Subject: Robots and carts for the hospital supply service

We run the central stores for the public hospitals in our region. Staff now push goods from the stores to the wards. We want a low mobile robot that drives under a roller cart, lifts it clear of the floor and carries it, supplied with its cart. The framework covers 300 sets a year. It goes to open tender, so every figure below will be checked at acceptance.

The robot must lift 600 kg, cart included, with the goods' centre up to 300 mm above the cart's bed. Our carriers are 880 x 1,200 mm, with a 100 mm wide cross bar under the front edge. They roll on from one end and must stay put when the robot brakes. One person must be able to release them without reaching under the load. The bed may be at most 420 mm high with the cart on the floor. People must also be able to push the cart.

Doors are 1,100 mm clear. Aisles are 1,500 mm wide with lay-bys alongside, so the cart must keep its heading while the robot turns beneath it. A quarter turn may take 3 s, and lifting 5 s. The robot alone must turn within 1,100 mm.

We need 1.4 m/s on the level, 4% ramps, 3 mm door sills and eight hours between charges. The floors already carry code labels for guidance, and are wet-mopped nightly. The robot must confirm which cart it has taken.

Our workshop lift takes 170 kg. One technician must be able to change the battery of a dead robot, wherever its lift has stopped. ISO 3691-4 applies.

---

**What the bed height leaves**

The 420 mm bed squeezes everything below it. Rollers, rail and frame tube take 100 mm from the frame's underside to the roller tops, so I put the underside at 276 mm with the cart on its castors. The bed is then at 376 mm. The lowered robot is 259 mm high. It drives in under the cart's front end, because the rear brace is only 246 mm up, and passes the lowest parts on its way, two 8 mm stops, with 9 mm to spare. A 60 mm stroke brings the plate to 319 mm and the castors 43 mm off the floor.

My mass budget is 135 kg for the robot and 45 kg for the cart, so the design case is 735 kg moving. About 555 kg of the 600 is goods.

**Grip without springs**

Two driven wheels on the middle axis let the robot turn on the spot, and four casters carry the corners. If all six were fixed to one frame, a dip in the floor could lift a driven wheel. Sprung wheels are the usual answer. Loaded, I want about 1,800 N on the tyres, but the empty robot weighs only 1,320 N, so such springs would lift it off its casters.

Instead, each driven wheel shares a rocker with its front caster. The pivot lies 204 mm ahead of the axle. Driving forward, the casters touch 332 mm ahead and 338 mm behind. The pivots take 338/542 of the body's weight and pass 128/332 of that to the wheels, which is 24%. The gearmotors' own weight brings it to over a quarter, loaded or empty. The rockers swing 2.5 degrees each way, or 9 mm at the wheel.

Pulling away at 0.6 m/s² on a 4% ramp needs 735 x (0.6 + 0.39) = 730 N, plus about 140 N of rolling resistance. Weight shifts rearwards as it does so, and I count on about 1,000 N of grip at a friction of 0.6. A 750 W servo and a 20:1 reducer give 2.39 x 20 x 0.9 = 43 Nm a wheel, or 860 N for both on 200 mm tyres. The 120 Nm peak covers starting. At 3,000 rpm the robot does 1.57 m/s.

The pivots are also the forward tipping line. With the combined centre 0.6 m up, the rear casters lift at 9.81 x 0.204 / 0.6 = 3.3 m/s². The tyres slip at about 2, so they let go first.

The rockers are 10 mm S355 plate, each on a 20 mm shoulder screw held at both ends. The chassis is a 6 mm base with two long ribs of 8 x 71 mm. Taking the lifted 6.2 kN above the axle, each rib sees 3,120 x 204 x 338 / 542 = 397 Nm, or 59 MPa without help from the base.

**Lifting around a camera**

One camera must read the floor labels and another the cart's code. Both belong on the centre line, so the lift has to leave the middle open. That rules out a central column. A scissor lift fits round the camera, but with its links 10 degrees from flat it would need 6.2 / tan 10° = 35 kN sideways.

I use three Tr 20 x 4 screws on a 250 mm circle, linked by one toothed belt, with three ground posts between them for guidance. The thread rises at 4 degrees and locks itself, so neither belt nor brake holds the load. The third 750 W servo, through 10:1, gives 21.5 Nm. At 33% efficiency that is 11 kN, which I rate at 10. The speed is 20 mm/s. The nuts hang in sleeves under the carriage, so the screws end below the lowered plate.

Bearings and posts sit in one milled 25 mm aluminium ring on three feet. The welded base can then be a little out of flat without tilting the columns against one another.

**Turning under the cart**

Turned about the robot's centre, the cart with its handle sweeps about 1.8 m, too much for the aisle. So the plate turns on a slewing ring. Cart and goods have an inertia of about 114 kg m², and a quarter turn in 3 s needs 0.7 rad/s², or 80 Nm. A 400 W servo through 30:1 and a 28-tooth pinion on 168 teeth gives 195 Nm. Both cameras stay on the chassis, so no slip ring is needed.

The plate is 10 mm aluminium and weighs 11 kg. In steel it would weigh 31.

**Keeping the carrier on its cart**

The rails' guide walls are 894 mm apart. A carrier runs up to two polyurethane buffers, and two pawls rise by their tails' weight, one behind the cross bar and one behind the carrier's end. Free run is 5 mm. I design either pawl for 3.9 kN at its nose. That acts 49.5 mm above the pivot, so a buffer 72 mm behind it takes 2.7 kN. For unloading, an index plunger holds each pawl down. One is on a lever outside the left rail and the other is behind the load.

When the cart is carried, its rails' centre lines lie about 116 mm outside the plate's pad. Two cross tubes carry them. With the goods spread evenly, each tube end sees 1,360 N x 116 mm, or about 70 MPa.

The cart lies on the plate's 3 mm rubber pad. Braking at 1.2 m/s² asks a friction of only 0.12 there, but a knock could still push the cart off. Two 8 mm steel stops, welded under the middle of its frame, therefore hang into the plate's 270 mm hole and overlap its edge by 5 mm. They leave 10 mm of play lengthways and 16 mm sideways, so the lift may rise only while the camera sees the cart's code within 5 mm of the centre.

A brace ties the rear legs together right under the side tubes. With the castors on the floor its underside is 246 mm up, 14 mm above the robot's covers; lower by more than that, it would block the rear cover when the battery is changed. The legs are free below it. A castor at its rated 250 kg, scrubbing sideways at a friction of 0.6, bends its leg with 1,470 N x 246 mm, or about 160 MPa of the 235 that the steel bears.

**Making 300 a year**

This volume suits laser-cut, bent and welded steel, with machining kept mostly to the lift, hubs and pinion. Pivot holes are finished after welding, because welding would pull them out of line. The covers are vacuum-formed ABS, 3 mm thick, with 1.5 degrees of draft. Front cover and hood share a tool. The wheels are turned aluminium hubs with rubber moulded on. Servos, reducers, screws, slewing ring, casters, battery and most electronics are bought.

**Stopping, wiring and service**

A safety scanner looks forward through a slot in the hood. A trip brakes the wheels by their motors at 1.2 m/s², which takes 1.57² / 2.4 = 1.0 m inside a 2 m field. The carried cart's handle reaches 0.44 m ahead of the scanner, which leaves about 0.5 m for response times and measuring error; these are still to be added up. The spring brakes stop a moving robot only on a fault. On the level they then absorb at most 735 x 1.57² / 4 = 450 J each. Down a 4% ramp the slope takes up 290 N of their 960, which makes it 450 x 960 / 670 = 645 J, of 800 allowed. Behind there is only a safety edge, so reversing is limited to 0.3 m/s. A carried cart overhangs that edge, so with one the robot never reverses by itself; it turns round beneath the cart instead.

The harness passes the lift in two closed ducts on the ribs. The wheel motors' leads cross near the pivots, where they move least. The turn drive's leads hang free for the 60 mm stroke.

Assembly runs upwards: welded chassis, rockers, lift unit, electronics, carriage, deck, front covers, plate, battery, rear cover. The battery slides out rearwards over the bumper. Rear cover, charge port and battery have two screws each, all outside the plate's swing, so a driver reaches them at any height of the lift.

**Check against the brief**

- Load: met by the drives, with 10 kN against 6.2 plus guide friction. The structure is to be proof-loaded.
- Carriers: size met; holding under braking to be tested. Release by one person: met.
- Bed height: met, 376 mm. Hand pushing: the castors are rated 250 kg each; steering against their springs is to be tested.
- Doors: met with the front castors' brake pedals in line. The cart is then 970 mm wide over its castor plates. With both pedals hanging outward it would be 1,094 mm, too tight to drive through, so a spring in each front castor turns it in line once it is lifted. That it always does so is to be tested; it may also stiffen hand steering.
- Aisles: width met, 970 mm of 1,500; that the cart keeps its heading while both drives turn is to be tested.
- Turning circle: met, about 1,000 mm over the rear stop button. Quarter turn: about 2 s by the plate's drive; with the loaded casters swivelling, to be tested. Lift: met, 3 s.
- Speed: met, 1.57 m/s. Ramp: to be tested on the hospitals' floors.
- Sills: missed from standstill. The loaded front casters carry about 2,800 N and need 0.46 of that, 1,300 N, which is more than the tyres grip. Taken rolling, to be tested. Stopped at one, the robot doesn't turn round, which would swing a caster against the sill, but is backed off under a hold-to-run control, still to be chosen and wired in, by someone who sees behind the cart. It then takes a run: at 0.5 m/s it brings 735 x 0.5² / 2 = 92 J, and rising 3 mm takes 22 J.
- Eight hours: missed if it drives loaded for half the time or more, otherwise to be tested. 48 V x 36 Ah allows 216 W on average; driving loaded takes 140 x 1.4 / 0.9 = 218 W before electronics, and those take up to 24 x 4.6 = 110 W. The buyer must say how long it drives loaded; that sizes the battery. This one fills its bay, so room for a larger one is still to be found.
- Robot's mass: met on the budget. Built, it may come nearer 148 kg, still inside 170. The cart may likewise come nearer 58 kg, which leaves 542 kg for goods.
- Floor labels and cart identity: met by the two cameras. Battery change: with no cart above, met with the lift raised. With it right down, the plugs must be reached through a 48 mm gap between battery and plate, which is to be tested. A cart standing free, in line with the robot and with its stops clear of the plate, is rolled off first. Under one in line that the stops still hold, or that hangs off the floor, the cover passes below the rear brace with at least 246 - 232 = 14 mm to spare. Its screws must be reached through the 100 mm between brace and carrier or, with the robot the other way round, through the 70 mm between end tube and carrier. The whole change there is to be tested. With the robot stopped at an angle beneath the cart, the change is missed: a leg can block the cover, or a side tube its screws. A way to turn the dead robot in line by hand is still to be found.
- Wet floors: collars and wheel housings catch the spray; to be tested. Grip isn't shown: a start on the ramp needs a friction of 0.6 x 870 / 1,000 = 0.52. The tyres' wet friction must be measured, and tread, acceleration and braking set by it before release.
- ISO 3691-4: missed as yet, by the scanner's view and the pinch point described below; the rest is to be assessed.

Some weak spots remain. The cart's front castors shadow two sectors of the scanner's view. Two front-corner scanners must replace it; whether they fit above the casters is still to be worked out. A castor left with its brake pedal pointing inward comes within 5 mm of a tyre as the robot enters. The lowered plate closes to 14 mm above the covers, a pinch point for the risk assessment. Safety edges that a finger trips must line the covers under its rim, and make the lift stop and back off; the bed's spare 44 mm make room. Their height and overtravel, and with them the plate's new height, are still to be worked out. The pivot screws lie behind the glued bumper, so changing a rocker costs a bumper.

The model that follows still lacks the corner scanners, the edges under the plate's rim, the hold-to-run control, the means to turn a dead robot in line and the room for a larger battery. Its release waits for all of them.

design.py (build123d, millimetres) builds the pieces and their assembly, and ends with product, the parts list, where each made piece names the folder of its shop programs. Its other words: bodies: what moves as one, the first standing still; joins: how the copies of a body hold; joints: a tree, each at 0 in the pose drawn; stops: copies that meet at the end of a range; couples: gears, screws, belts and cables; rolls: how it runs on the floor; cables: drawn only; order: each copy with the way it comes from, and how far; show: about six seconds of the product at work; along: threaded on before the wire is fixed; slings: cloth or cord fast to two bodies; carries: the load of its use; yearly: how many are made in a year; spec: the ratings, loads, sizes and flows of such a product; turn: leaves its place by turning; drives: what moves each axis; tools: tool points with their payload. Part 1 of 5:

FILE: design.py
"""Low-profile cart-lifting mobile robot of the 600 kg class, with the roller cart that it carries.

z is up and the front is toward -y, so the left wheel is at +x. The lift is drawn fully raised.
"""
import functools
import math

from build123d import *


# ---------------------------------------------------------------- outside
LENGTH, WIDTH, CORNER, BOW = 950, 650, 135, 750  # over the bumpers; radii of corners and bowed ends
SHELL_IN, SHELL_LOW, SHELL_TOP, SHELL_EDGE, WALL = 8, 66, 232, 16, 3
DRAFT = 1.5  # the covers' walls lean in to leave the forming tool
SEAM, HOOD_GAP = 8, 1
ARCH_R, ARCH_Z = 123, 94
HOOD_Y, HOOD_KNEE, HOOD_FOOT, HOOD_LOW, HOOD_ROUND = -120, 218, -212, 95.5, 15
SLOT_LOW, SLOT_TOP, SLOT_END, SLOT_ROUND = 146, 174, -345, 6
POCKET_LOW, POCKET_TOP_X, POCKET_LOW_X = 118, 95, 62
LAMP_Z, LAMP_H, LAMP_FROM, LAMP_TO, LAMP_ROUND = 116, 10, 168, 292, 3.5
BUTTON_Z, BUTTON_D, BUTTON_X = 196, 16, (146, 180, 210)  # stop, reset and brake release, power
BUMPER = [(13, 22), (4, 22), (0, 27), (0, 43), (4, 49), (7, 50), (5, 54), (5, 62), (9, 65.5), (13, 65.5)]  # (inset, z)
PLATE_L, PLATE_W, PLATE_CORNER, PLATE_T, PLATE_HOLE = 850, 590, 70, 10, 270
PAD_T, PAD_IN, RAISED, STROKE = 3, 6, 319, 60
FIXTURE_HOLES, FIXTURE_D = (445, 560), 20
PORT_Z, PORT_WINDOW = 130, (84, 50)
VENT_X, VENT_Z, VENT = 40, (172, 185, 198), (64, 7)

# ---------------------------------------------------------------- chassis
FLOOR_GAP, BASE_T, BASE_IN = 23, 6, 13
RIB_T, RIB_X, RIB_TOP, RIB_ENDS, RIB_KNEES, CROSS_Y, CROSS_TOP = 8, 149, 100, (-325, 390), (-225, 250), (-172, 164), 64
RIB_WINDOW, RIB_WINDOW_Y, RIB_WINDOW_Z = (64, 34), (210, 320), 62  # beside the lift, where they bend most, the long ribs are solid
TAB, TAB_H, LONG_TABS, CROSS_TABS = 30, 4, (-210, 35, 265), (-50, 50)
SKIRT_T, SKIRT_TOP, GATE_W, GATE_ROUND = 1.5, 102, 300, 8  # the rear skirt is cut down to the bumper, and the battery slides out over it
HOUSING_R, HOUSING_T, HOUSING_X = 119, 1.5, (265, 309)
CASTER_X, CASTER_Y, CASTER_H, CASTER_D, CASTER_TRAIL = 217, (-350, 320), 86, 65, 18
CASTER_BOLTS, CASTER_PLATE, CASTER_PLATE_T, CASTER_WELL, WELL_T, WELL_H = 70, 90, 4, 124, 1.5, 40
SEAT_T, SEAT_SPAN, SEAT_OUT, THICK_BEND = 6, 134, 50, 8
CAMERA_WELL, FLOOR_WINDOW, BATTERY_WELL = (64, 56), (78, 66), (210, 190)

# ---------------------------------------------------------------- deck and the covers' fastenings
DECK_T, DECK_X, DECK_Y, DECK_NOSE = 5, 296, (-200, 255), (115, -275)
PLUG_WINDOW, PLUG_WINDOW_AT = (20, 48), (215, 224)  # the left wheel motor's encoder plug rises into it as the rocker does
POST_FLATS, POST_THREAD = 13, 12  # all posts are hexagon bar, tapped M5 at both ends
STAYS_AT = [(side * 286, y) for side in (-1, 1) for y in (-146, 130)]
COVER_POST, HOOD_POST, SHELF_POST, FRONT_BOLTS = (160, 415), (245, -372), (288, -292), [(275, -25), (275, -95)]  # the cover and hood posts stand outside the plate's swing
COVER_HOLE = 6.5  # room round the M5 screws for the weldment's scatter and the plastic's growth
HOOK_X, HOOK_W, HOOK_ROOT, HOOK_TONGUE = 232, 10, 26, 13
CONNECTOR, CONNECTOR_X, CONNECTOR_NOSE, CONNECTOR_BOLTS, CONNECTOR_PITCH = (50, 24, 16), (50, -270), (34, 13, 9), 42, 8

# ---------------------------------------------------------------- drive units
WHEEL_D, WHEEL_W, TRACK, HUB_D, HUB_WEB, HUB_FACE, WHEEL_PCD = 200, 50, 586, 170, 30, 44, 45
CARRIER_X, CARRIER_T, CARRIER_TOP, CARRIER_DIP, MOTOR_TILT, SPLASH_T, SPLASH_GAP = 252, 10, 154, 113, 12, 1, 18
CARRIER_NOSE, CARRIER_WINDOW, CARRIER_WINDOW_AT = -360, 44, (-88, 95)
PIVOT_Y, PIVOT_Z, ROCK, HEEL_Y, TOE_Y, STOP_PAD = -204, 54, 2.5, 62, -285, 22
HEEL_BUFFER, HEEL_BUFFER_X = (20, 8), 254
PIVOT_D, PIVOT_L, PIVOT_THREAD, PIVOT_HEAD = 20, 120, (16, 22), (30, 14)  # shoulder screw, ISO 7379
PIVOT_BUSH, PIVOT_FLANGE, TUBE_D, PIVOT_PLAY = (23, 21.5), (30, 1.5), 36, 0.25  # flanged plain bearings, ISO 3547
BOSS_T, LUG_T, LUG_R, SHELF, SHELF_T = 15, 10, 18, (100, 96), 10
SHELF_BACK, SHELF_TONGUE = 65, (8, 12)  # behind the caster; shelf and tongue end just short of the converter and its ear

# 80 and 60 mm servo flanges, and the right-angle reducers that take them
SERVO_750 = dict(side=80, pilot=70, pcd=90, screw=6, flange=10, shaft=19, shaft_l=35, key=6, body=105, brake=35, cap=25)
SERVO_400 = dict(side=60, pilot=50, pcd=70, screw=5, flange=8, shaft=14, shaft_l=30, key=5, body=95, brake=32, cap=22)
REDUCER_90 = dict(cube=90, top=0, drop=47, reach=110, pilot=70, pcd=100, screw=6, shaft=30, ratio=20, servo=SERVO_750)
REDUCER_62 = dict(cube=62, top=44, drop=75, reach=85, pilot=50, pcd=70, screw=5, shaft=25, ratio=30, servo=SERVO_400)

# ---------------------------------------------------------------- lift
LIFT_R, SCREW_ANGLES, POST_ANGLES = 125, (90, 210, 330), (270, 30, 150)
SCREW_D, LEAD, JOURNAL, SCREW_TOP, LIFT_RATIO = 20, 4, 15, 232, 10  # Tr 20 x 4 rises at 4 degrees and locks itself, so no belt or brake holds the load
NUT_D, NUT_L, NUT_FLANGE, NUT_FLANGE_T, NUT_PCD, NUT_Z, NUT_PLAY = 36, 50, 58, 10, 47, 175, 0.4  # flange to DIN 69051; with the thread's play, only the posts guide
NUT_ANGLES, BUSH_START = (15, 60, 105, 195, 240, 285), 15  # its hole pattern 1; the bushes take the outer four
BEARING_D, BEARING_W, BEARING_SHOULDER, LOCKNUT_H = 35, 11, 29, 5  # 7202 and KM2
LIFT_BASE_T, LIFT_BASE_HOLE, CAP_D, CAP_PCD, CAP_T, CAP_NIP, CAP_BOLTS, CAP_EAR = 25, 168, 68, 54, 8, 0.3, 86, 20
BELT_PITCH, BELT_W, BELT_T, PULLEY_Z, PULLEY_W, SCREW_TEETH, MOTOR_TEETH = 5, 25, 2, 68, 30, 40, 40  # HTD 5M
LIFT_Y, BRACKET_TOP, BRACKET_LEG, BRACKET_FOOT, BRACKET_BOLTS, JACK_Z = -226, 106, 83, 134, (240, 56), 52
BELT_PILLAR, BELT_COVER_T, BELT_COVER_HOLE, BELT_COVER_BOLTS = 40, 1.5, 164, [(-45, -110), (45, -110), (-36, 88), (36, 88)]
POST_D, POST_SEAT, OVERRUN, STOP_TUBE_D, WASHER_D, WASHER_T = 20, 19, 2, 32, 28, 5
SLEEVE_PILOT, SLEEVE_PILOT_H, SLEEVE_BORE = 35, 3, 30
CARRIAGE_R, CARRIAGE_T, CARRIAGE_HOLE, ARM_W, TAB_W, TAB_ANGLES = 186, 16, 150, 150, 24, (110, 180, 250)
SENSOR_ANGLE, SENSOR_WALL, SENSOR_L, SENSOR_BOLTS, SENSOR_SLOT = 330, 72, 40, [(55, -14), (55, 14)], 4

# ---------------------------------------------------------------- plate turn
MODULE, RING_TEETH, PINION_TEETH, BACKLASH, TURN_ANGLE = 2.5, 168, 28, 0.2, 142
RING_H, RING_STEP, RING_BORE, RING_RACE, INNER_PCD, OUTER_PCD = 22, 6, 320, 368, 342, 390
PINION_BORE, PINION_KEY, PINION_RECESS, PINION_HUB = 20, 6, 6, (36, 13)  # 100 MPa on the key at the drive's peak
HOME_R, HOME_ANGLE, HOME_MARK = 197, 154, (16, 4)
DOWEL_L, DOWEL_IN, DOWEL_HOLE, DOWEL_SLOT = 16, 7, 6.02, (8, 6.1)  # the dowels sit in the ring; carriage and plate each take one in a hole and one in a slot
GUARD_R, GUARD_NOSE, GUARD_T, GUARD_H, GUARD_GAP, GUARD_SEAM, GUARD_BOLTS = 216, 44, 1.5, 41, 2, 32, 32  # round the ring gear, and round the pinion
DECK_GAP, FOLD_IN, FOLD_OUT, FOLDS, CUFF, CLOTH, COVER_GAP = 6, 7, 20, 5, 8, 0.6, 23  # out from the guard
CENTRE_R, CENTRE_T, CENTRE_UP, CENTRE_PCD, WINDOW_D = 157, 2, 20, 280, 90

# ---------------------------------------------------------------- electrics
SHEET_T, BRACKET_T, TRAY_T = 2, 3, 1.5
# The battery slides in from the rear on the tray's two runners, above the bumper and under the lowered carriage. Two pins in its nose enter the tray's front wall, and two screws hold its ears
BATTERY, BATTERY_Y, BATTERY_Z, BATTERY_HEAD, BATTERY_HEAD_Y, BATTERY_GRIP = (280, 250, 130), 300, 68, (192, 140, 22), 45, (120, 32, 14)  # the head holds its board and contactor
BATTERY_PIN, BATTERY_PIN_AT, BATTERY_EAR, BATTERY_EAR_X, BATTERY_SOCKET = (10, 12), (80, 20), (18, 18), 129, (24, 18, 18)
TRAY_X, TRAY_LIP, TRAY_WALL, TRAY_BOLT_X, TRAY_BOLT_Y, CLINCH_HOLE = 116, 14, 73, 97, (195, 420), 6.4
PORT_WALL, PORT_T, PORT_BOLTS, PORT_FOOT, PORT_FOOT_X = 427, 4, 47, 25, 70
TUNNEL_Y, TUNNEL_KINK, TUNNEL_END, TUNNEL_BOLTS, TUNNEL_FOOT, ROOF_WING = -373, 135, (297, -341), [(-115, -386), (115, -386)], (32, 22), (167, -283)
SCANNER, SCANNER_BODY, SCANNER_H, SCANNER_HEAD, SCANNER_BEAM, SCANNER_Y = 80, 50, 95, 70, 67, -416  # the smallest safety-rated scanners
SCANNER_BOLTS, SCANNER_BOLT_Z, CHEEK_W, CHEEK_FOOT, CHEEK_SLOT = 28, 10, 48, 26, 3
CAMERA, CAMERA_H, CAMERA_WALL, CAMERA_Z, CAMERA_BOLTS, CAMERA_FOOT = 56, 44, 34, (114, 168), 36, [(-16, 54), (16, 54)]
BOARD, BOARD_T, BOARD_HOLES, BOARD_AT, STANDOFF = (76, 106), 1.6, (66, 96), (225, -325), (4.2, 8)
LIGHT_BOARD, LIGHT_BOLTS, LENS_L, LENS_RECESS, LENS_BACK = (136, 16), 124, 154, (110, 3), 24
EAR, EAR_T, PLUG_H = 15, 4, 8
MOTOR_PLUG, NETWORK, SIGNAL, STUD = (38, 14), (16, 14), (12, 11), (14, 14)  # five poles at 7.62 pitch; RJ45; small keyed plug; M6 stud in its boot
UNITS = {  # centre on the base, turn, body, and the rows of sockets from front to rear
    "Servo drive": ((0, -301), 0, (250, 54, 110), [
        dict.fromkeys(["right encoder", "turn encoder", "home", "CAN", "upper limit", "lower limit", "stop", "right speed", "left speed", "brakes", "logic",
                       "lift encoder", "left encoder"], SIGNAL),
        {**dict.fromkeys(["turn motor", "right motor", "lift motor", "left motor"], MOTOR_PLUG), "minus": STUD, "plus": STUD}]),
    "Computer": ((-75, -351), 0, (120, 40, 95), [
        {"panel": SIGNAL, "antenna 1": SIGNAL, "antenna 2": SIGNAL, "supply": SIGNAL, "link": NETWORK},
        {"battery": SIGNAL, "inertial": SIGNAL, "drive": SIGNAL, "floor camera": NETWORK, "load camera": NETWORK}]),
    "Safety controller": ((76, -351), 0, (120, 40, 95), [
        {"link": NETWORK, **dict.fromkeys(["front bumper", "rear stop", "front stop", "reset", "supply", "brakes in"], SIGNAL), "scanner": NETWORK},
        dict.fromkeys(["stop", "right speed", "left speed", "brakes out", "K1", "K2", "rear bumper"], SIGNAL)]),
    "Converter": ((202, -256), 0, (60, 54, 45), [{"out": NETWORK}, {"in": NETWORK}]),
    "Fuse panel": ((278, 193), 90, (80, 48, 40), [{"70 A": STUD, "plus": STUD}, {"10 A": NETWORK, "drive minus": STUD, "minus": STUD}]),
    "Inertial sensor": ((-62, 0), 90, (30, 24, 12), [{"lead": SIGNAL}]),
    "Speaker": ((-112, -419), 0, (38, 44, 26), [{"lead": SIGNAL}])}
CONTACTORS, CONTACTOR = [(183, -87), (225, -87)], (40, 38, 58)
ANTENNAS = [(-165, -410), (-75, -425)]
HARNESS_POSTS = [(130, -150), (-130, -150), (130, 148), (-250, 140)]
DUCT, DUCT_Y, DUCT_WALL, DUCT_BOLTS = (20, 190, 60), -15, 1.5, (-62, 62)
LEAD_HOLE = 8

# ---------------------------------------------------------------- cart
CART_W, CART_L, CART_CROSS, CART_SIDE_END = 900, 1460, 235, 690
TUBE_W, TUBE_H, TUBE_WALL, SIDE_WALL, CRUSH_D = 50, 30, 1.5, 3, 16  # the legs stand on the side tubes' thicker wall
LEG_L, LEG_Y, BRACE_Z, FOOT_PLATE, CART_PLATE_T, CASTOR_BOLTS = 105, (-672, 590), 304, (100, 115), 6, (72, 86)  # the brace lies right under the side tubes, clear of the robot's rear cover
CASTOR_D, CASTOR_H, CASTOR_W, CASTOR_HUB, CASTOR_TRAIL, CASTOR_SWIVEL, SPOKES = 125, 165, 36, 74, 32, (0, 0), 5
RAIL_T, RAIL_W, RAIL_OUT, RAIL_IN, RAIL_SLOT, RAIL_SLOT_AT = 3, 90, 96, 60, (46, 4), (-699, 75)  # only the right rail has the slot
ROLLER_D, ROLLER_UP, ROLLER_Y, ROLLER_PITCH, ROLLERS = 50, 45, 680, 180, 8
STOP_X, STOP_W, STOP_H, STOP_T, STOP_BEND, STOP_Y, STOP_BOLTS, STOP_BOLT_Y = 394, 56, 110, 8, 18, -652, 24, -704
BUFFER_D, BUFFER_L, BUFFER_STUD = 40, 30, 20
HANDLE_D, HANDLE_WALL, HANDLE_R, HANDLE_X, HANDLE_Y = 32, 2, 64, 295, -690
HANDLE_KNEE, HANDLE_TOP, HANDLE_LEAN, BAR_D, BAR_UP = 750, 1052, 27, 25, 40
SHOE, SHOE_T, SHOE_PAD_T, SHOE_BOLTS, SHOE_BOLT_Y, GUSSET = (100, 94), 8, 4, 70, -715, (22, 75, 4)
CODE_PLATE, TAG = (170, 95), (54, 90, 14)
PLATE_STOP = (125, 150, 85, 8)  # radius, width, inner edge and thickness; two of them hang into the lift plate's hole
# A pawl ducks under a carrier that rolls on, and rises behind its cross bar. A second one, on the right rail, rises behind its end
LATCH_Y, LATCH_UP, LATCH_TRAVEL, LATCH_T, LATCH_FRONT, LATCH_BOLTS = (-438, 662), 25, 11, 8, -89, (-70, -38)
PAWL_T, PAWL_GAP, PAWL_NOSE, PAWL_RISE, PAWL_PIVOT, PAWL_HUB, PAWL_TAILS = 8, 1, 75, 9, 16, 20, ((149, 12), (96, 22))  # each tail's end and top
LATCH_PLATES, LATCH_SUNK = ((118, 16), (96, 33)), ((102, -6), (42, -6))  # each plate's end and top, and its third screw
LATCH_STOP, LATCH_BUFFER, LEDGE = 72, (25, 20), (48, 28)
# For unloading, an index plunger holds each pawl down: the front one's sits in a lever outside the left rail, the rear one's in its tail, behind the load
LATCH_HELD, PLUNGERS_AT, LEVER_END, LEVER_EDGES = 10, ((102, -8), (82, 8)), 114, (-19, 3)
SHAFT_FLATS, SHAFT_FLATS_L, SHAFT_PROUD, SHAFT_THREAD, PIN_WELD = 12, 7.5, 3, (6, 17), 3
PLUNGER_THREAD, PLUNGER_PITCH, PLUNGER_COLLAR, PLUNGER_PIN, PLUNGER_STROKE, PLUNGER_KNOB = (10, 7), 1, (12, 4), 6, 7, (25, 15)  # M10 x 1

PITCH = {3: 0.5, 4: 0.7, 5: 0.8, 6: 1, 8: 1.25, 10: 1.5, 12: 1.75, 16: 2}
CLEAR = {3: 3.4, 4: 4.5, 5: 5.5, 6: 6.6, 8: 9}
BASE = (Align.CENTER, Align.CENTER, Align.MIN)
HANG = (Align.CENTER, Align.CENTER, Align.MAX)
FLIP, OUT_X, OUT_Y = Rot(180, 0, 0), Rot(0, 90, 0), Rot(-90, 0, 0)  # they turn z down, along x and along y


def sin(a):
    return math.sin(math.radians(a))


def cos(a):
    return math.cos(math.radians(a))


def polar(r, a):
    return r * cos(a), r * sin(a)


def circle_of(pcd, count, start=0):
    return [polar(pcd / 2, start + k * 360 / count) for k in range(count)]


def grid_of(dx, dy, x=0, y=0):
    return [(x + i * dx / 2, y + j * dy / 2) for i in (-1, 1) for j in (-1, 1)]


def both_sides(*points):
    return [(side * x, y) for x, y in points for side in (-1, 1)]


def at(points, z=0):
    return [Pos(x, y, z) for x, y in points]


def within(frames, places):
    return [frame * place for frame in frames for place in places]


def in_plan(places):
    return [(p.position.X, p.position.Y) for p in places]


# ---------------------------------------------------------------- sizes that follow from those above
CORNER_X = WIDTH / 2 - CORNER
BOW_Y = LENGTH / 2 - BOW
CORNER_Y = BOW_Y + math.sqrt((BOW - CORNER) ** 2 - CORNER_X ** 2)
BOW_ANGLE = math.degrees(math.asin(CORNER_X / (BOW - CORNER)))
BASE_TOP = FLOOR_GAP + BASE_T
SEAT_TOP = CASTER_H + SEAT_T
AXLE_Z, WHEEL_X = WHEEL_D / 2, (TRACK - WHEEL_W) / 2
BOSS_X = RIB_X + RIB_T / 2
PIVOT_X = BOSS_X + BOSS_T
LUG_X = PIVOT_X + PIVOT_L - LUG_T - 0.5
TUBE_X = PIVOT_X + PIVOT_PLAY + PIVOT_FLANGE[1]
TUBE_L = LUG_X + PIVOT_X - 2 * TUBE_X
OUTRIGGER_L = LUG_X + LUG_T - BOSS_X
FLANGE_Z = WHEEL_X + HUB_WEB - CARRIER_X
DECK_Z = SHELL_TOP - WALL
ROOF_TOP = SLOT_TOP + SHEET_T
PLATE_Z = RAISED - PAD_T - PLATE_T
RING_Z = PLATE_Z - RING_H - RING_STEP
CARRIAGE_Z = RING_Z - CARRIAGE_T
SLEEVE_L = CARRIAGE_Z - NUT_Z - NUT_FLANGE_T
BEARING_Z = BASE_TOP + CAP_T
BEARING_TOP = BEARING_Z + 2 * BEARING_W
LIFT_BASE_Z = BEARING_Z + CAP_NIP  # the outer rings stand proud, so the caps clamp them
LIFT_BASE_TOP = LIFT_BASE_Z + LIFT_BASE_T
BELT_COVER_Z = LIFT_BASE_TOP + BELT_PILLAR
JOURNAL_Z = BEARING_Z - LOCKNUT_H - 1
POST_Z = LIFT_BASE_TOP - POST_SEAT
POST_L = NUT_Z + NUT_L + OVERRUN - POST_Z
NUT_BOLTS, BUSH_BOLTS = [polar(NUT_PCD / 2, a) for a in NUT_ANGLES], circle_of(NUT_PCD, 4, BUSH_START)
STOP_TUBE_L = NUT_Z - STROKE - OVERRUN - LIFT_BASE_TOP
PINION_R = MODULE * (RING_TEETH + PINION_TEETH) / 2
PINION_AT, HOME_AT = polar(PINION_R, TURN_ANGLE), polar(HOME_R, HOME_ANGLE)
PINION_Z = RING_Z + RING_STEP - 3
FLANK = math.degrees(math.acos((GUARD_R - GUARD_NOSE) / PINION_R))
GUARD_Z = PLATE_Z - GUARD_GAP - GUARD_H
SCREWS_AT, POSTS_AT = [polar(LIFT_R, a) for a in SCREW_ANGLES], [polar(LIFT_R, a) for a in POST_ANGLES]
RING_DOWELS, PLATE_DOWELS = circle_of(INNER_PCD, 2), circle_of(OUTER_PCD, 2, 15)
DOWEL_SEAT, DOWEL_SLOT_DEPTH = DOWEL_L - DOWEL_IN, DOWEL_IN + 1
TRAY_TOP = BASE_TOP + TRAY_T
TRAY_BOLTS = both_sides(*((TRAY_BOLT_X, y) for y in TRAY_BOLT_Y))
BATTERY_BOLTS = both_sides((BATTERY_EAR_X, BATTERY[1] / 2 + BATTERY_EAR[1] - 8))  # from its middle; they stand outside the plate's swing
PORT_FOOT_BOLTS = both_sides((PORT_FOOT_X, PORT_WALL + 16))
FRAME_TOP = RAISED + TUBE_H
SHOE_Z = FRAME_TOP + SHOE_PAD_T
BUFFER_UP = ROLLER_UP + ROLLER_D / 2 + BUFFER_D / 2 - RAIL_T
PAWL_FACE, LEVER_FACE = LATCH_T + PAWL_GAP + PAWL_T, -RAIL_W - PAWL_GAP - PAWL_T  # inboard of the rail
SHAFT_L, PIN_L = SHAFT_PROUD + PAWL_FACE + RAIL_W + PAWL_GAP + SHAFT_FLATS_L, PAWL_FACE + PAWL_GAP
TAIL_LOW = LATCH_BUFFER[1] - LATCH_UP
CASTOR_Z = RAISED - LEG_L - CART_PLATE_T
CASTOR_DROP = CASTOR_H - CASTOR_D / 2
CART_GAP = CASTOR_Z - CASTOR_H


def inset_at(z):
    """How far the covers' outside lies within the bumper's outline at that height."""
    return SHELL_IN + (z - SHELL_LOW) * sin(DRAFT) / cos(DRAFT)


def end_y(x, inset):
    """The plan outline's distance from the axle at x."""
    if abs(x) < (BOW - inset) * sin(BOW_ANGLE):
        return BOW_Y + math.sqrt((BOW - inset) ** 2 - x * x)
    return CORNER_Y + math.sqrt((CORNER - inset) ** 2 - (abs(x) - CORNER_X) ** 2)


def on_nose(x, z):
    """A place on the bowed front, z pointing out."""
    y = end_y(x, inset_at(z))
    out = Vector(x, BOW_Y - y).normalized()
    return Plane((x, -y, z), x_dir=(-out.Y, out.X, 0), z_dir=out * cos(DRAFT) + Vector(0, 0, sin(DRAFT))).location


def lamp_frame():
    """The chord behind the rear left lens: x along it, y outward."""
    a, b = (Vector(x, end_y(x, LENS_BACK)) for x in (LAMP_FROM - 8, LAMP_TO - 8))
    return Plane((a + b) / 2, x_dir=b - a, z_dir=(0, 0, 1)).location


def motor_on(reducer, turn=0):
    """Where a servo's flange lies on its reducer."""
    return Plane((reducer["reach"], 0, -reducer["drop"]), x_dir=(0, 0, 1), z_dir=(-1, 0, 0)).location * Rot(0, 0, turn)


def ears(size):
    return [(side * (size[0] / 2 + EAR / 2), 0) for side in (-1, 1)]


def sockets(size, rows):
    """Each socket's place and size, with even gaps along its row."""
    found = {}
    for j, row in enumerate(rows):
        gap, x = (size[0] - sum(w for w, d in row.values())) / len(row), -size[0] / 2
        for name, (w, d) in row.items():
            found[name] = (Pos(x + (gap + w) / 2, (j + 0.5) * size[1] / len(rows) - size[1] / 2, size[2]), (w, d))
            x += gap + w
    return found


def along_pivot(x):
    """On the left and the right pivot's axis, z pointing out."""
    return [Pos(side * x, PIVOT_Y, PIVOT_Z) * Rot(0, side * 90, 0) for side in (1, -1)]


def fore_and_aft(x, t):
    """Where a plate that is drawn from the side stands on the left and on the right."""
    return [Plane.YZ.offset(offset).location for offset in (x, -x - t)]


def on_latch(k, inboard, u=0, v=0):
    """That far inboard of the rail at the front (0) or rear (1) pawl, u behind its pivot and v above it; z points inboard."""
    side = 1 - 2 * k
    return Plane((side * (CART_W / 2 - RAIL_W - inboard), LATCH_Y[k] + u, FRAME_TOP + LATCH_UP + v), x_dir=(0, 1, 0), z_dir=(-side, 0, 0)).location


def latch_layer(k, inboard):
    """The middle plane of a latch's plate that is drawn from the side, about the pivot."""
    return Plane(on_latch(k, inboard).position, x_dir=(0, 1, 0), z_dir=(1, 0, 0)).location


def held_down(u, v):
    """Where a point of a pawl lies while its plunger holds it."""
    return u * cos(LATCH_HELD) - v * sin(LATCH_HELD), u * sin(LATCH_HELD) + v * cos(LATCH_HELD)


# ---------------------------------------------------------------- places
SIDES = [Rot(0, 0, 0), Rot(0, 0, 180)]  # left and right; also rear and front
CASTERS_AT = [(side * CASTER_X, y) for side in (-1, 1) for y in CASTER_Y]
FRONT_CASTERS, REAR_CASTERS = ([(side * CASTER_X, y) for side in (1, -1)] for y in CASTER_Y)
SHELVES = [Pos(*FRONT_CASTERS[0], CASTER_H), Pos(*FRONT_CASTERS[1], CASTER_H + SHELF_T) * Rot(0, 180, 0)]
HEEL_BUFFER_Y = HEEL_Y - STOP_PAD / 2
HEEL_BUFFERS = [(side * HEEL_BUFFER_X, HEEL_BUFFER_Y) for side in (1, -1)]
SEATS = [Pos(x, y, BASE_TOP) * SIDES[x < 0] for x, y in REAR_CASTERS]
OUTRIGGERS_AT = [(side * (BOSS_X + OUTRIGGER_L / 2), CROSS_Y[0]) for side in (1, -1)]
CARRIERS = within(SIDES, [Plane((CARRIER_X, 0, AXLE_Z), x_dir=(0, 1, 0), z_dir=(1, 0, 0)).location])
WHEEL_REDUCERS = within(CARRIERS, [Rot(0, 0, MOTOR_TILT)])
WHEELS = within(CARRIERS, [Pos(0, 0, WHEEL_X - CARRIER_X)])
LIFT_REDUCER = Pos(0, LIFT_Y, BRACKET_TOP) * FLIP
TURN_REDUCER = Pos(*PINION_AT, CARRIAGE_Z) * Rot(0, 0, 90)
BIG_MOTORS = [*within(WHEEL_REDUCERS, [motor_on(REDUCER_90)]), LIFT_REDUCER * motor_on(REDUCER_90, 90)]
TURN_MOTOR = TURN_REDUCER * motor_on(REDUCER_62)
SCREWS, POSTS = at(SCREWS_AT), at(POSTS_AT)
CAPS = [p * Rot(0, 0, a - 90) for p, a in zip(SCREWS, SCREW_ANGLES)]
CAP_EARS = both_sides((CAP_BOLTS / 2, 0))
CAP_SCREWS, HOLD_DOWNS = (in_plan(within(CAPS, at(points))) for points in (circle_of(CAP_PCD, 4, 45), CAP_EARS))
ARM = Rot(0, 0, TURN_ANGLE)
SENSOR_BRACKET = Pos(0, 0, BASE_TOP) * Rot(0, 0, SENSOR_ANGLE)
SENSOR_UP = [NUT_Z - STROKE - OVERRUN / 2 - BASE_TOP, NUT_Z + OVERRUN / 2 - BASE_TOP]  # a nut's lower edge trips each halfway to the hard stop
LIMIT_SEATS = [SENSOR_BRACKET * Pos(SENSOR_WALL, 0, z) * OUT_X for z in SENSOR_UP]
SENSOR_OUT, HOME_SEAT = LIFT_R - NUT_FLANGE / 2 - 2 - SENSOR_WALL, Pos(*HOME_AT, RING_Z + RING_STEP - 2)
CAMERAS = [Pos(0, 0, CAMERA_Z[0]) * Rot(0, 180, 0), Pos(0, 0, CAMERA_Z[1])]
CAMERA_PINS = [Pos(x, CAMERA_WALL + BRACKET_T, z) * OUT_Y for z in CAMERA_Z for x in (-CAMERA_BOLTS / 2, CAMERA_BOLTS / 2)]
UNIT_AT = {name: Pos(*u[0], BASE_TOP) * Rot(0, 0, u[1]) for name, u in UNITS.items()}
CONTACTOR_AT = within(at(CONTACTORS, BASE_TOP), [Rot(0, 0, 90)])
UNIT_BOLTS = [*(UNIT_AT[name] * p for name, u in UNITS.items() for p in at(ears(u[2]), EAR_T)), *within(CONTACTOR_AT, at(ears(CONTACTOR), EAR_T))]
BOARDS = [Pos(side * BOARD_AT[0], BOARD_AT[1], SLOT_TOP + STANDOFF[1]) * Rot(0, 0, side * 90) for side in (1, -1)]  # distribution, panel
BOARD_BOLTS = in_plan(within(BOARDS, at(grid_of(*BOARD_HOLES))))
LAMPS = [Pos(0, 0, LAMP_Z) * turn * lamp_frame() for turn in (FLIP, Rot(0, 0, 180), Rot(0, 0, 0), Rot(0, 180, 0))]  # two front, two rear
LIGHT_BOARDS = within(LAMPS, [Pos(0, -BOARD_T) * OUT_Y])
BUTTONS = [on_nose(x, BUTTON_Z) for x in BUTTON_X]
STOPS = [BUTTONS[0], Rot(0, 0, 180) * BUTTONS[2]]
SCANNER_AT = Pos(0, SCANNER_Y, (SLOT_LOW + SLOT_TOP) / 2 - SCANNER_BEAM)
SCANNER_PINS = within(SIDES, [Pos(SCANNER / 2, y, SCANNER_BOLT_Z) * OUT_X for y in (-SCANNER_BOLTS / 2, SCANNER_BOLTS / 2)])
CHEEKS = within([Pos(0, SCANNER_Y, BASE_TOP)], within(SIDES, [Pos(SCANNER / 2, 0)]))
CHEEK_BOLTS = [(CHEEK_FOOT - 8, y) for y in (-SCANNER_BOLTS / 2, SCANNER_BOLTS / 2)]
BATTERY_AT = Pos(0, BATTERY_Y, BATTERY_Z)
PORT_AT = Pos(0, PORT_WALL + PORT_T, PORT_Z) * OUT_Y
BUMPER_LEAD = Pos(WIDTH / 2 - BASE_IN, 262, 48) * OUT_X
BASE_POSTS = [*STAYS_AT, *both_sides(COVER_POST, SHELF_POST), *HARNESS_POSTS]
COVER_BOLTS = both_sides(COVER_POST, *FRONT_BOLTS, HOOD_POST)  # rear cover, front cover, hood
HOOKS = [Pos(side * HOOK_X, y, DECK_Z) * SIDES[y < 0] for y in DECK_Y for side in (-1, 1)]  # hood, rear cover; y points away from the deck
CONNECTORS = [Pos(x, y, DECK_Z - DECK_T) * SIDES[y < 0] for x, y in zip(CONNECTOR_X, (DECK_NOSE[1], DECK_Y[1]))]
CONNECTOR_HOLES = both_sides((CONNECTOR_BOLTS / 2, -CONNECTOR[1] / 2))
DUCTS = at(both_sides((RIB_X, DUCT_Y)), RIB_TOP)
LEGS_AT = [(side * (CART_W - TUBE_H) / 2, y) for y in LEG_Y for side in (-1, 1)]
CASTORS = [Pos(*p, CASTOR_Z) * Rot(0, 0, a) for p, a in zip(LEGS_AT, (*CASTOR_SWIVEL, 0, 0))]
CASTOR_AXLES = [c * Pos(0, trail, -CASTOR_DROP) * OUT_X for c, trail in zip(CASTORS, (CASTOR_TRAIL, CASTOR_TRAIL, 0, 0))]
ROLLER_YS = [ROLLER_Y - k * ROLLER_PITCH for k in range(ROLLERS)]
ROLLER_AXES = [Pos(side * CART_W / 2, y, FRAME_TOP + ROLLER_UP) * Rot(0, side * 90, 0) for side in (-1, 1) for y in ROLLER_YS]
SHOES = at([(-HANDLE_X, HANDLE_Y), (HANDLE_X, HANDLE_Y)], FRAME_TOP)
SHOE_HOLES, STOP_HOLES = both_sides((SHOE_BOLTS / 2, SHOE_BOLT_Y - HANDLE_Y)), both_sides((STOP_BOLTS / 2, STOP_BOLT_Y - STOP_Y))
END_STOPS = at(both_sides((STOP_X, STOP_Y)), FRAME_TOP + RAIL_T)
CART_BOLTS = in_plan(within(SHOES, at(SHOE_HOLES)) + within(END_STOPS, at(STOP_HOLES)))
PAWLS = [latch_layer(k, PAWL_FACE - PAWL_T / 2) for k in range(2)]
LEDGES = [Pos(on_latch(k, LEDGE[1] / 2, LATCH_STOP, -LATCH_UP).position) for k in range(2)]
PLUNGERS = [on_latch(0, LEVER_FACE, *PLUNGERS_AT[0]) * FLIP, on_latch(1, PAWL_FACE, *PLUNGERS_AT[1])]
LATCH_HOLES = [[*((u, 0) for u in LATCH_BOLTS), sunk_at] for sunk_at in LATCH_SUNK]
LEAN = Pos(0, HANDLE_Y, HANDLE_KNEE) * Rot(HANDLE_LEAN, 0, 0)


# ---------------------------------------------------------------- features that many pieces share
def holes(d, depth, places):
    """Plain holes that run down the z of each place."""
    with Locations(*places):
        Cylinder(d / 2, depth, align=HANG, mode=Mode.SUBTRACT)


def tapped(d, depth, places):
    """Blind threads, with the tap drill three pitches deeper."""
    r, end = (d - PITCH[d]) / 2, depth + 3 * PITCH[d]
    tool = revolve(turned([(0, 0), (d / 2, 0), (d / 2, -depth), (r, -depth), (r, -end), (0, -end - 0.6 * r)]), Axis.Z, mode=Mode.PRIVATE)
    with Locations(*places):
        add(tool, mode=Mode.SUBTRACT)


def sunk(d, depth, places):
    """Clearance holes with the countersink of ISO 10642."""
    holes(CLEAR[d], depth, places)
    with Locations(*places):
        Cone(CLEAR[d] / 2, 1.12 * d, 1.12 * d - CLEAR[d] / 2, align=HANG, mode=Mode.SUBTRACT)


def disc(d, z0, z1, mode=Mode.ADD):
    with Locations((0, 0, z0)):
        Cylinder(d / 2, z1 - z0, align=BASE, mode=mode)


def turned(points):
    """The half section (r, z) of a round piece."""
    with BuildSketch(Plane.XZ) as section:
        with BuildLine():
            Polyline(*points, close=True)
        make_face()
    return section.sketch


def outline(points, plane=Plane.XY):
    """A polygon; a third number rounds that corner."""
    with BuildSketch(plane) as sketch:
        with BuildLine():
            Polyline(*(p[:2] for p in points), close=True)
        make_face()
        for p in (p for p in points if len(p) > 2):
            fillet(sketch.vertices().sort_by_distance((*p[:2], 0))[0], p[2])
    return sketch.sketch


def folded(points, t, radius, plane):
    """The section of bent sheet along a middle line, with that inside radius (or one for each bend)."""
    line = [Vector(p) for p in points]
    ways = [(b - a).normalized() for a, b in zip(line, line[1:])]
    lefts = [Vector(-w.Y, w.X) for w in ways]
    radii = radius if isinstance(radius, list) else [radius] * (len(line) - 2)
    with BuildSketch(plane) as section:
        with BuildLine():
            for off in (t / 2, -t / 2):
                last = line[0] + lefts[0] * off
                for k, r in enumerate(radii):
                    a, b, turn = ways[k], ways[k + 1], math.copysign(1, ways[k].cross(ways[k + 1]).Z)
                    run = (r + t / 2) * math.tan(math.radians(a.get_angle(b) / 2))
                    start, end = line[k + 1] - a * run + lefts[k] * off, line[k + 1] + b * run + lefts[k + 1] * off
                    Line(last, start)
                    RadiusArc(start, end, -turn * (r + t / 2 - turn * off))
                    last = end
                Line(last, line[-1] + lefts[-1] * off)
            for p, left in ((line[0], lefts[0]), (line[-1], lefts[-1])):
                Line(p + left * t / 2, p - left * t / 2)
        make_face()
    return section.sketch


def teeth(count, phase=0):
    """An involute spur gear's outline, 20 degrees, with a tooth on the angle phase."""
    pitch = MODULE * count / 2
    base, root, tip = pitch * cos(20), pitch - 1.25 * MODULE, pitch + MODULE
    involute = lambda r: math.degrees(math.sqrt(max(r * r / base ** 2 - 1, 0)) - math.acos(min(base / r, 1)))
    half = lambda r: 90 / count - math.degrees(BACKLASH / 4 / pitch) + involute(pitch) - involute(r)
    edges = []
    for a in (phase + k * 360 / count for k in range(count)):
        rise, fall = ([polar(r, a + way * half(r)) for r in (root, pitch, tip)] for way in (-1, 1))
        edges += [Edge.make_three_point_arc(*rise), Edge.make_line(rise[2], fall[2]), Edge.make_three_point_arc(*fall[::-1]),
                  Edge.make_line(fall[0], polar(root, a + 360 / count - half(root)))]
    with BuildSketch() as gear:
        add(Face(Wire(edges)))
    return gear.sketch


def plan(inset):
    """The robot's outline from above, that far within the bumpers."""
    r = CORNER - inset
    x, y = CORNER_X + r * sin(BOW_ANGLE), CORNER_Y + r * cos(BOW_ANGLE)
    with BuildSketch() as sketch:
        with BuildLine():
            for k in (1, -1):
                Line((k * (CORNER_X + r), -k * CORNER_Y), (k * (CORNER_X + r), k * CORNER_Y))
                RadiusArc((k * (CORNER_X + r), k * CORNER_Y), (k * x, k * y), -r)
                RadiusArc((k * x, k * y), (-k * x, k * y), -(BOW - inset))
                RadiusArc((-k * x, k * y), (-k * (CORNER_X + r), k * CORNER_Y), -r)
        make_face()
    return sketch.sketch


def teardrop(grow=0):
    """The guard's outside, round ring gear and pinion, or a line that far out from it; the pinion lies on x."""
    (x, y), (u, v) = polar(GUARD_R + grow, FLANK), polar(GUARD_NOSE + grow, FLANK)
    with BuildSketch() as sketch:
        with BuildLine():
            Line((PINION_R + u, v), (x, y))
            ThreePointArc((x, y), (-GUARD_R - grow, 0), (x, -y))
            Line((x, -y), (PINION_R + u, -v))
            ThreePointArc((PINION_R + u, -v), (PINION_R + GUARD_NOSE + grow, 0), (PINION_R + u, v))
        make_face()
    return sketch.sketch


def deck_opening():
    """The covers' opening round the bellows. It runs straight from the seam to the pinion, so that the rear cover slides off under the plate."""
    with BuildSketch() as sketch:
        add(ARM * teardrop(COVER_GAP))
        Rectangle(GUARD_NOSE + COVER_GAP - PINION_AT[0], PINION_AT[1], align=(Align.MAX, Align.MIN))
    return sketch.sketch


def hexagon(flats, z0, z1, mode=Mode.ADD):
    with BuildSketch(Plane.XY.offset(z0)) as section:
        RegularPolygon(flats / 2, 6, major_radius=False)
    extrude(section.sketch, z1 - z0, mode=mode)


# ---------------------------------------------------------------- covers
@functools.cache
def skin(depth=0, low=SHELL_LOW):
    """The body's outer shape, or the room that far inside it."""
    with BuildPart() as body:
        extrude(Pos(0, 0, low) * plan(inset_at(low) + depth), SHELL_TOP - depth - low, taper=DRAFT)
        fillet(body.edges().group_by(Axis.Z)[-1], SHELL_EDGE - depth)
    return body.part


def wheel_arch():
    with BuildSketch(Plane.YZ) as sketch:
        with Locations((0, ARCH_Z)):
            Circle(ARCH_R)
            Rectangle(2 * ARCH_R, ARCH_Z, align=(Align.CENTER, Align.MAX))
    return sketch.sketch


@functools.cache
def shell():
    """Both halves as formed, less the lift's opening and the wheel arches."""
    with BuildPart() as part:
        add(skin())
        add(skin(WALL, SHELL_LOW - 5), mode=Mode.SUBTRACT)
        extrude(deck_opening(), SHELL_TOP + 1, mode=Mode.SUBTRACT)
        extrude(wheel_arch(), WIDTH, both=True, mode=Mode.SUBTRACT)
        holes(COVER_HOLE, 2 * WALL, at(COVER_BOLTS, SHELL_TOP))
    return part.part


def hood_line(grow):
    """The hood seen from the side."""
    return [(HOOD_Y + grow, SHELL_TOP + 10), (HOOD_Y + grow, HOOD_KNEE), (HOOD_FOOT + grow, HOOD_LOW - grow, HOOD_ROUND + grow),
            (-LENGTH / 2, HOOD_LOW - grow), (-LENGTH / 2, SHELL_TOP + 10)]


def lamp_windows():
    with BuildSketch(Plane.XZ) as windows:
        with Locations(*[(side * (LAMP_FROM + LAMP_TO) / 2, LAMP_Z) for side in (-1, 1)]):
            RectangleRounded(LAMP_TO - LAMP_FROM, LAMP_H + 0.8, LAMP_ROUND)
    return windows.sketch


def rear_windows():  # charge port and vents
    with BuildSketch(Plane.XZ) as windows:
        with Locations((0, PORT_Z)):
            RectangleRounded(*PORT_WINDOW, SLOT_ROUND)
        with Locations(*[(side * VENT_X, z) for side in (-1, 1) for z in VENT_Z]):
            SlotOverall(*VENT)
    return windows.sketch


def scanner_slot():
    """Seen from the side."""
    return outline([(-LENGTH, SLOT_LOW), (SLOT_END, SLOT_LOW, SLOT_ROUND), (SLOT_END, SLOT_TOP, SLOT_ROUND), (-LENGTH, SLOT_TOP)], Plane.YZ)


POCKET = [(-POCKET_TOP_X, SLOT_LOW), (-POCKET_LOW_X, POCKET_LOW, 4), (POCKET_LOW_X, POCKET_LOW, 4), (POCKET_TOP_X, SLOT_LOW)]


def make_rear_cover():
    with BuildPart() as part:
        add(shell())
        split(bisect_by=Plane.XZ.offset(-SEAM / 2), keep=Keep.BOTTOM)
        extrude(lamp_windows(), -LENGTH, mode=Mode.SUBTRACT)
        extrude(rear_windows(), -LENGTH, mode=Mode.SUBTRACT)
        holes(BUTTON_D + 0.2, 3 * WALL, [STOPS[1] * Pos(0, 0, 1)])
    return part.part


def make_front_cover():
    with BuildPart() as part:
        add(shell())
        split(bisect_by=Plane.XZ.offset(SEAM / 2), keep=Keep.TOP)
        extrude(outline(hood_line(HOOD_GAP / 2), Plane.YZ), WIDTH, both=True, mode=Mode.SUBTRACT)
    return part.part


def make_hood():
    with BuildPart() as part:
        add(shell())
        extrude(outline(hood_line(-HOOD_GAP / 2), Plane.YZ), WIDTH, both=True, mode=Mode.INTERSECT)
        extrude(scanner_slot(), WIDTH, both=True, mode=Mode.SUBTRACT)
        extrude(outline([*POCKET, (0, SLOT_TOP - 1)], Plane.XZ), LENGTH, both=True, mode=Mode.SUBTRACT)
        extrude(lamp_windows(), LENGTH, mode=Mode.SUBTRACT)
        holes(BUTTON_D + 0.2, 3 * WALL, within(BUTTONS, [Pos(0, 0, 1)]))
    return part.part


def make_lens():
    """A light guide: its nose fills the window, its shoulders lie behind the wall, its back carries the light board."""
    local = lamp_frame().inverse()
    with BuildPart() as part:
        extrude(local * plan(inset_at(LAMP_Z)), LAMP_H / 2, both=True)
        with Locations(local * Pos((LAMP_FROM + LAMP_TO) / 2, 0)):
            Box(LAMP_TO - LAMP_FROM - 2 * LAMP_ROUND, LENGTH, LAMP_H, mode=Mode.INTERSECT)
        extrude(local * plan(inset_at(LAMP_Z + LAMP_H / 2) + WALL + 0.1), LAMP_H / 2, both=True)
        Box(LENS_L, 50, LAMP_H, align=(Align.CENTER, Align.MIN, Align.CENTER), mode=Mode.INTERSECT)
        Box(LENS_RECESS[0], 2 * LENS_RECESS[1], LAMP_H, mode=Mode.SUBTRACT)
        tapped(3, 7.5, [Pos(side * LIGHT_BOLTS / 2, 0) * Rot(90, 0, 0) for side in (-1, 1)])
    return part.part


def make_bumper():
    """A switching safety edge from wheel to wheel."""
    end = HOUSING_R + HOUSING_T
    with BuildPart() as part:
        path = Wire([e for e in split(plan(0), Plane.XZ.offset(-end), Keep.BOTTOM, mode=Mode.PRIVATE).edges() if e.center().Y > end + 1])
        section = [(WIDTH / 2 - inset, z, 1.5) if inset < BASE_IN else (WIDTH / 2 - inset, z) for inset, z in BUMPER]
        sweep(outline(section, Plane.XZ.offset(-end)), path)
    return part.part


def plate_plan(inset):
    with BuildSketch() as sketch:
        Circle(PLATE_L / 2 - inset)
        Rectangle(PLATE_W - 2 * inset, 2 * PLATE_L, mode=Mode.INTERSECT)
        fillet([v for v in sketch.vertices() if abs(v.Y) > 1], PLATE_CORNER - inset)
        Circle(PLATE_HOLE / 2 + inset, mode=Mode.SUBTRACT)
    return sketch.sketch


def dowel_slot(x, y):
    """It points at the dowel opposite, so the distance between the two is free."""
    with BuildSketch() as sketch:
        with Locations((x, y)):
            SlotOverall(*DOWEL_SLOT, rotation=math.degrees(math.atan2(y, x)))
    return sketch.sketch


def make_lift_plate():
    with BuildPart() as part:
        extrude(plate_plan(0), PLATE_T)
        sunk(8, PLATE_T, at(circle_of(OUTER_PCD, 12), PLATE_T))
        holes(DOWEL_HOLE, PLATE_T, at(PLATE_DOWELS[:1], PLATE_T))
        extrude(dowel_slot(*PLATE_DOWELS[1]), PLATE_T, mode=Mode.SUBTRACT)
        holes(FIXTURE_D, PLATE_T, at(grid_of(*FIXTURE_HOLES), PLATE_T))
    return part.part


def make_top_pad():
    with BuildPart() as part:
        extrude(plate_plan(PAD_IN), PAD_T)
        holes(FIXTURE_D + 2, PAD_T, at(circle_of(OUTER_PCD, 12) + grid_of(*FIXTURE_HOLES), PAD_T))
    return part.part

def make_centre_cover():
    with BuildPart() as part:
        disc(2 * CENTRE_R, 0, CENTRE_T)
        holes(WINDOW_D, CENTRE_T, at([(0, 0)], CENTRE_T))
        holes(CLEAR[4], CENTRE_T, at(circle_of(CENTRE_PCD, 3), CENTRE_T))
    return part.part


def make_camera_window():
    with BuildPart() as part:
        disc(WINDOW_D + 20, 0, SHEET_T)
    return part.part


def make_floor_window():
    with BuildPart() as part:
        with BuildSketch():
            RectangleRounded(*FLOOR_WINDOW, 14)
        extrude(amount=SHEET_T)
    return part.part


# ---------------------------------------------------------------- deck and the covers' fastenings
def make_deck_plate():
    """It carries the bellows, the covers and their sockets."""
    (front, rear), (x, nose) = DECK_Y, DECK_NOSE
    left = [(x, nose, 10), (x + front - nose, front, 10), (DECK_X, front, 6), (DECK_X, rear, 6)]
    with BuildPart() as part:
        extrude(outline(left + [(-u, v, r) for u, v, r in left[::-1]]), DECK_T, dir=(0, 0, 1))
        extrude(ARM * teardrop(DECK_GAP), DECK_T, mode=Mode.SUBTRACT)
        with BuildSketch():
            with Locations(PLUG_WINDOW_AT):
                RectangleRounded(*PLUG_WINDOW, 4)
        extrude(amount=DECK_T, mode=Mode.SUBTRACT)
        sunk(5, DECK_T, at(STAYS_AT, DECK_T))
        sunk(4, DECK_T, at(in_plan(within(CONNECTORS, at(CONNECTOR_HOLES))), DECK_T))
        holes(5, DECK_T, at(both_sides(*FRONT_BOLTS), DECK_T))
    return part.part


def hexagon_post(length):
    with BuildPart() as part:
        hexagon(POST_FLATS, 0, length)
        tapped(5, POST_THREAD, [Pos(0, 0, length), FLIP])
    return part.part


def make_stay():
    return hexagon_post(DECK_Z - DECK_T - BASE_TOP)


def make_cover_post():
    return hexagon_post(DECK_Z - BASE_TOP)


def make_harness_post():
    return hexagon_post(SLOT_TOP - BASE_TOP)


def make_hood_post():
    return hexagon_post(DECK_Z - ROOF_TOP)


def make_cover_hook():
    """Glued under a cover; its tongue slides under the deck's edge."""
    under, low = -DECK_T - 0.1, -2 * DECK_T
    with BuildPart() as part:
        extrude(outline([(1, 0), (HOOK_ROOT, 0), (HOOK_ROOT, under), (HOOK_ROOT - 10, low), (-HOOK_TONGUE, low), (-HOOK_TONGUE, under - 2), (6 - HOOK_TONGUE, under),
                         (1, under)], Plane.YZ), HOOK_W / 2, both=True)
    return part.part


def make_cover_socket():
    """Its insert floats, and finds the plug as the cover slides home."""
    with BuildPart() as part:
        Box(*CONNECTOR, align=(Align.CENTER, Align.MAX, Align.MAX))
        with Locations((0, 0, -CONNECTOR[2] / 2)):
            Box(CONNECTOR_NOSE[0] + 0.4, 2 * CONNECTOR_NOSE[1] + 2, CONNECTOR_NOSE[2] + 0.4, mode=Mode.SUBTRACT)
        holes(4, 8, at(CONNECTOR_HOLES))
    return part.part


def make_cover_plug():
    with BuildPart() as part:
        with Locations((0, 1, DECK_T)):
            Box(*CONNECTOR[:2], CONNECTOR[2] + DECK_T, align=(Align.CENTER, Align.MIN, Align.MAX))
        with Locations((0, 0, -CONNECTOR[2] / 2)):
            Box(CONNECTOR_NOSE[0], 2 * CONNECTOR_NOSE[1], CONNECTOR_NOSE[2])
        chamfer(part.faces().sort_by(Axis.Y)[0].edges(), 3)
    return part.part


# ---------------------------------------------------------------- chassis weldment
def base_threads():
    """The base plate's tapped holes, by size."""
    return {5: [*in_plan(UNIT_BOLTS), *TRAY_BOLTS, *PORT_FOOT_BOLTS, *TUNNEL_BOLTS, *CAMERA_FOOT, *BASE_POSTS,
                *in_plan(within([SENSOR_BRACKET], at(SENSOR_BOLTS)) + within(CHEEKS, at(CHEEK_BOLTS)))],
            6: [*HOLD_DOWNS, *HEEL_BUFFERS, *grid_of(*BRACKET_BOLTS, 0, LIFT_Y)]}


def make_base_plate():
    with BuildPart() as part:
        with BuildSketch():
            add(plan(BASE_IN))
            with Locations(*within(SIDES, [Pos(HOUSING_X[0] + 49, 0)])):
                RectangleRounded(100, 2 * HOUSING_R, 4, mode=Mode.SUBTRACT)
            with Locations(*CASTERS_AT):
                Circle(CASTER_WELL / 2, mode=Mode.SUBTRACT)
            RectangleRounded(*CAMERA_WELL, 10, mode=Mode.SUBTRACT)
            with Locations((0, sum(TRAY_BOLT_Y) / 2)):
                RectangleRounded(*BATTERY_WELL, 30, mode=Mode.SUBTRACT)
            with Locations(UNITS["Speaker"][0]):
                Circle(15, mode=Mode.SUBTRACT)
            with Locations(*[(x, y) for x in (-RIB_X, RIB_X) for y in LONG_TABS]):
                Rectangle(RIB_T + 0.3, TAB + 0.3, mode=Mode.SUBTRACT)
            with Locations(*[(x, y) for y in CROSS_Y for x in CROSS_TABS], *OUTRIGGERS_AT):
                Rectangle(TAB + 0.3, RIB_T + 0.3, mode=Mode.SUBTRACT)
        extrude(amount=BASE_T)
        for d, points in base_threads().items():
            holes(d, BASE_T, at(points, BASE_T))
    return part.part


def make_long_rib():
    """Drawn from the side, as it stands in the robot."""
    (front, rear), knees = RIB_ENDS, RIB_KNEES
    with BuildPart() as part:
        with BuildSketch():
            add(outline([(front, BASE_TOP), (rear, BASE_TOP), (rear, SEAT_TOP), (knees[1], RIB_TOP), (knees[0], RIB_TOP), (front, BASE_TOP + 12)]))
            with Locations(*[(y, BASE_TOP) for y in LONG_TABS]):
                Rectangle(TAB, 2 * TAB_H)
            with Locations(*[(y, RIB_WINDOW_Z) for y in RIB_WINDOW_Y]):
                SlotOverall(*RIB_WINDOW, mode=Mode.SUBTRACT)
        extrude(amount=RIB_T)
        holes(PIVOT_THREAD[0] + 2, RIB_T, [Pos(PIVOT_Y, PIVOT_Z, RIB_T)])
        tapped(4, 8, [Pos(DUCT_Y + y, RIB_TOP, RIB_T / 2) * OUT_Y for y in DUCT_BOLTS])
    return part.part


def low_rib(length, tabs):
    with BuildSketch() as sketch:
        Rectangle(length, CROSS_TOP - BASE_TOP, align=(Align.CENTER, Align.MIN))
        with Locations(*[(x, 0) for x in tabs]):
            Rectangle(TAB, 2 * TAB_H)
    return extrude(sketch.sketch, RIB_T / 2, both=True)
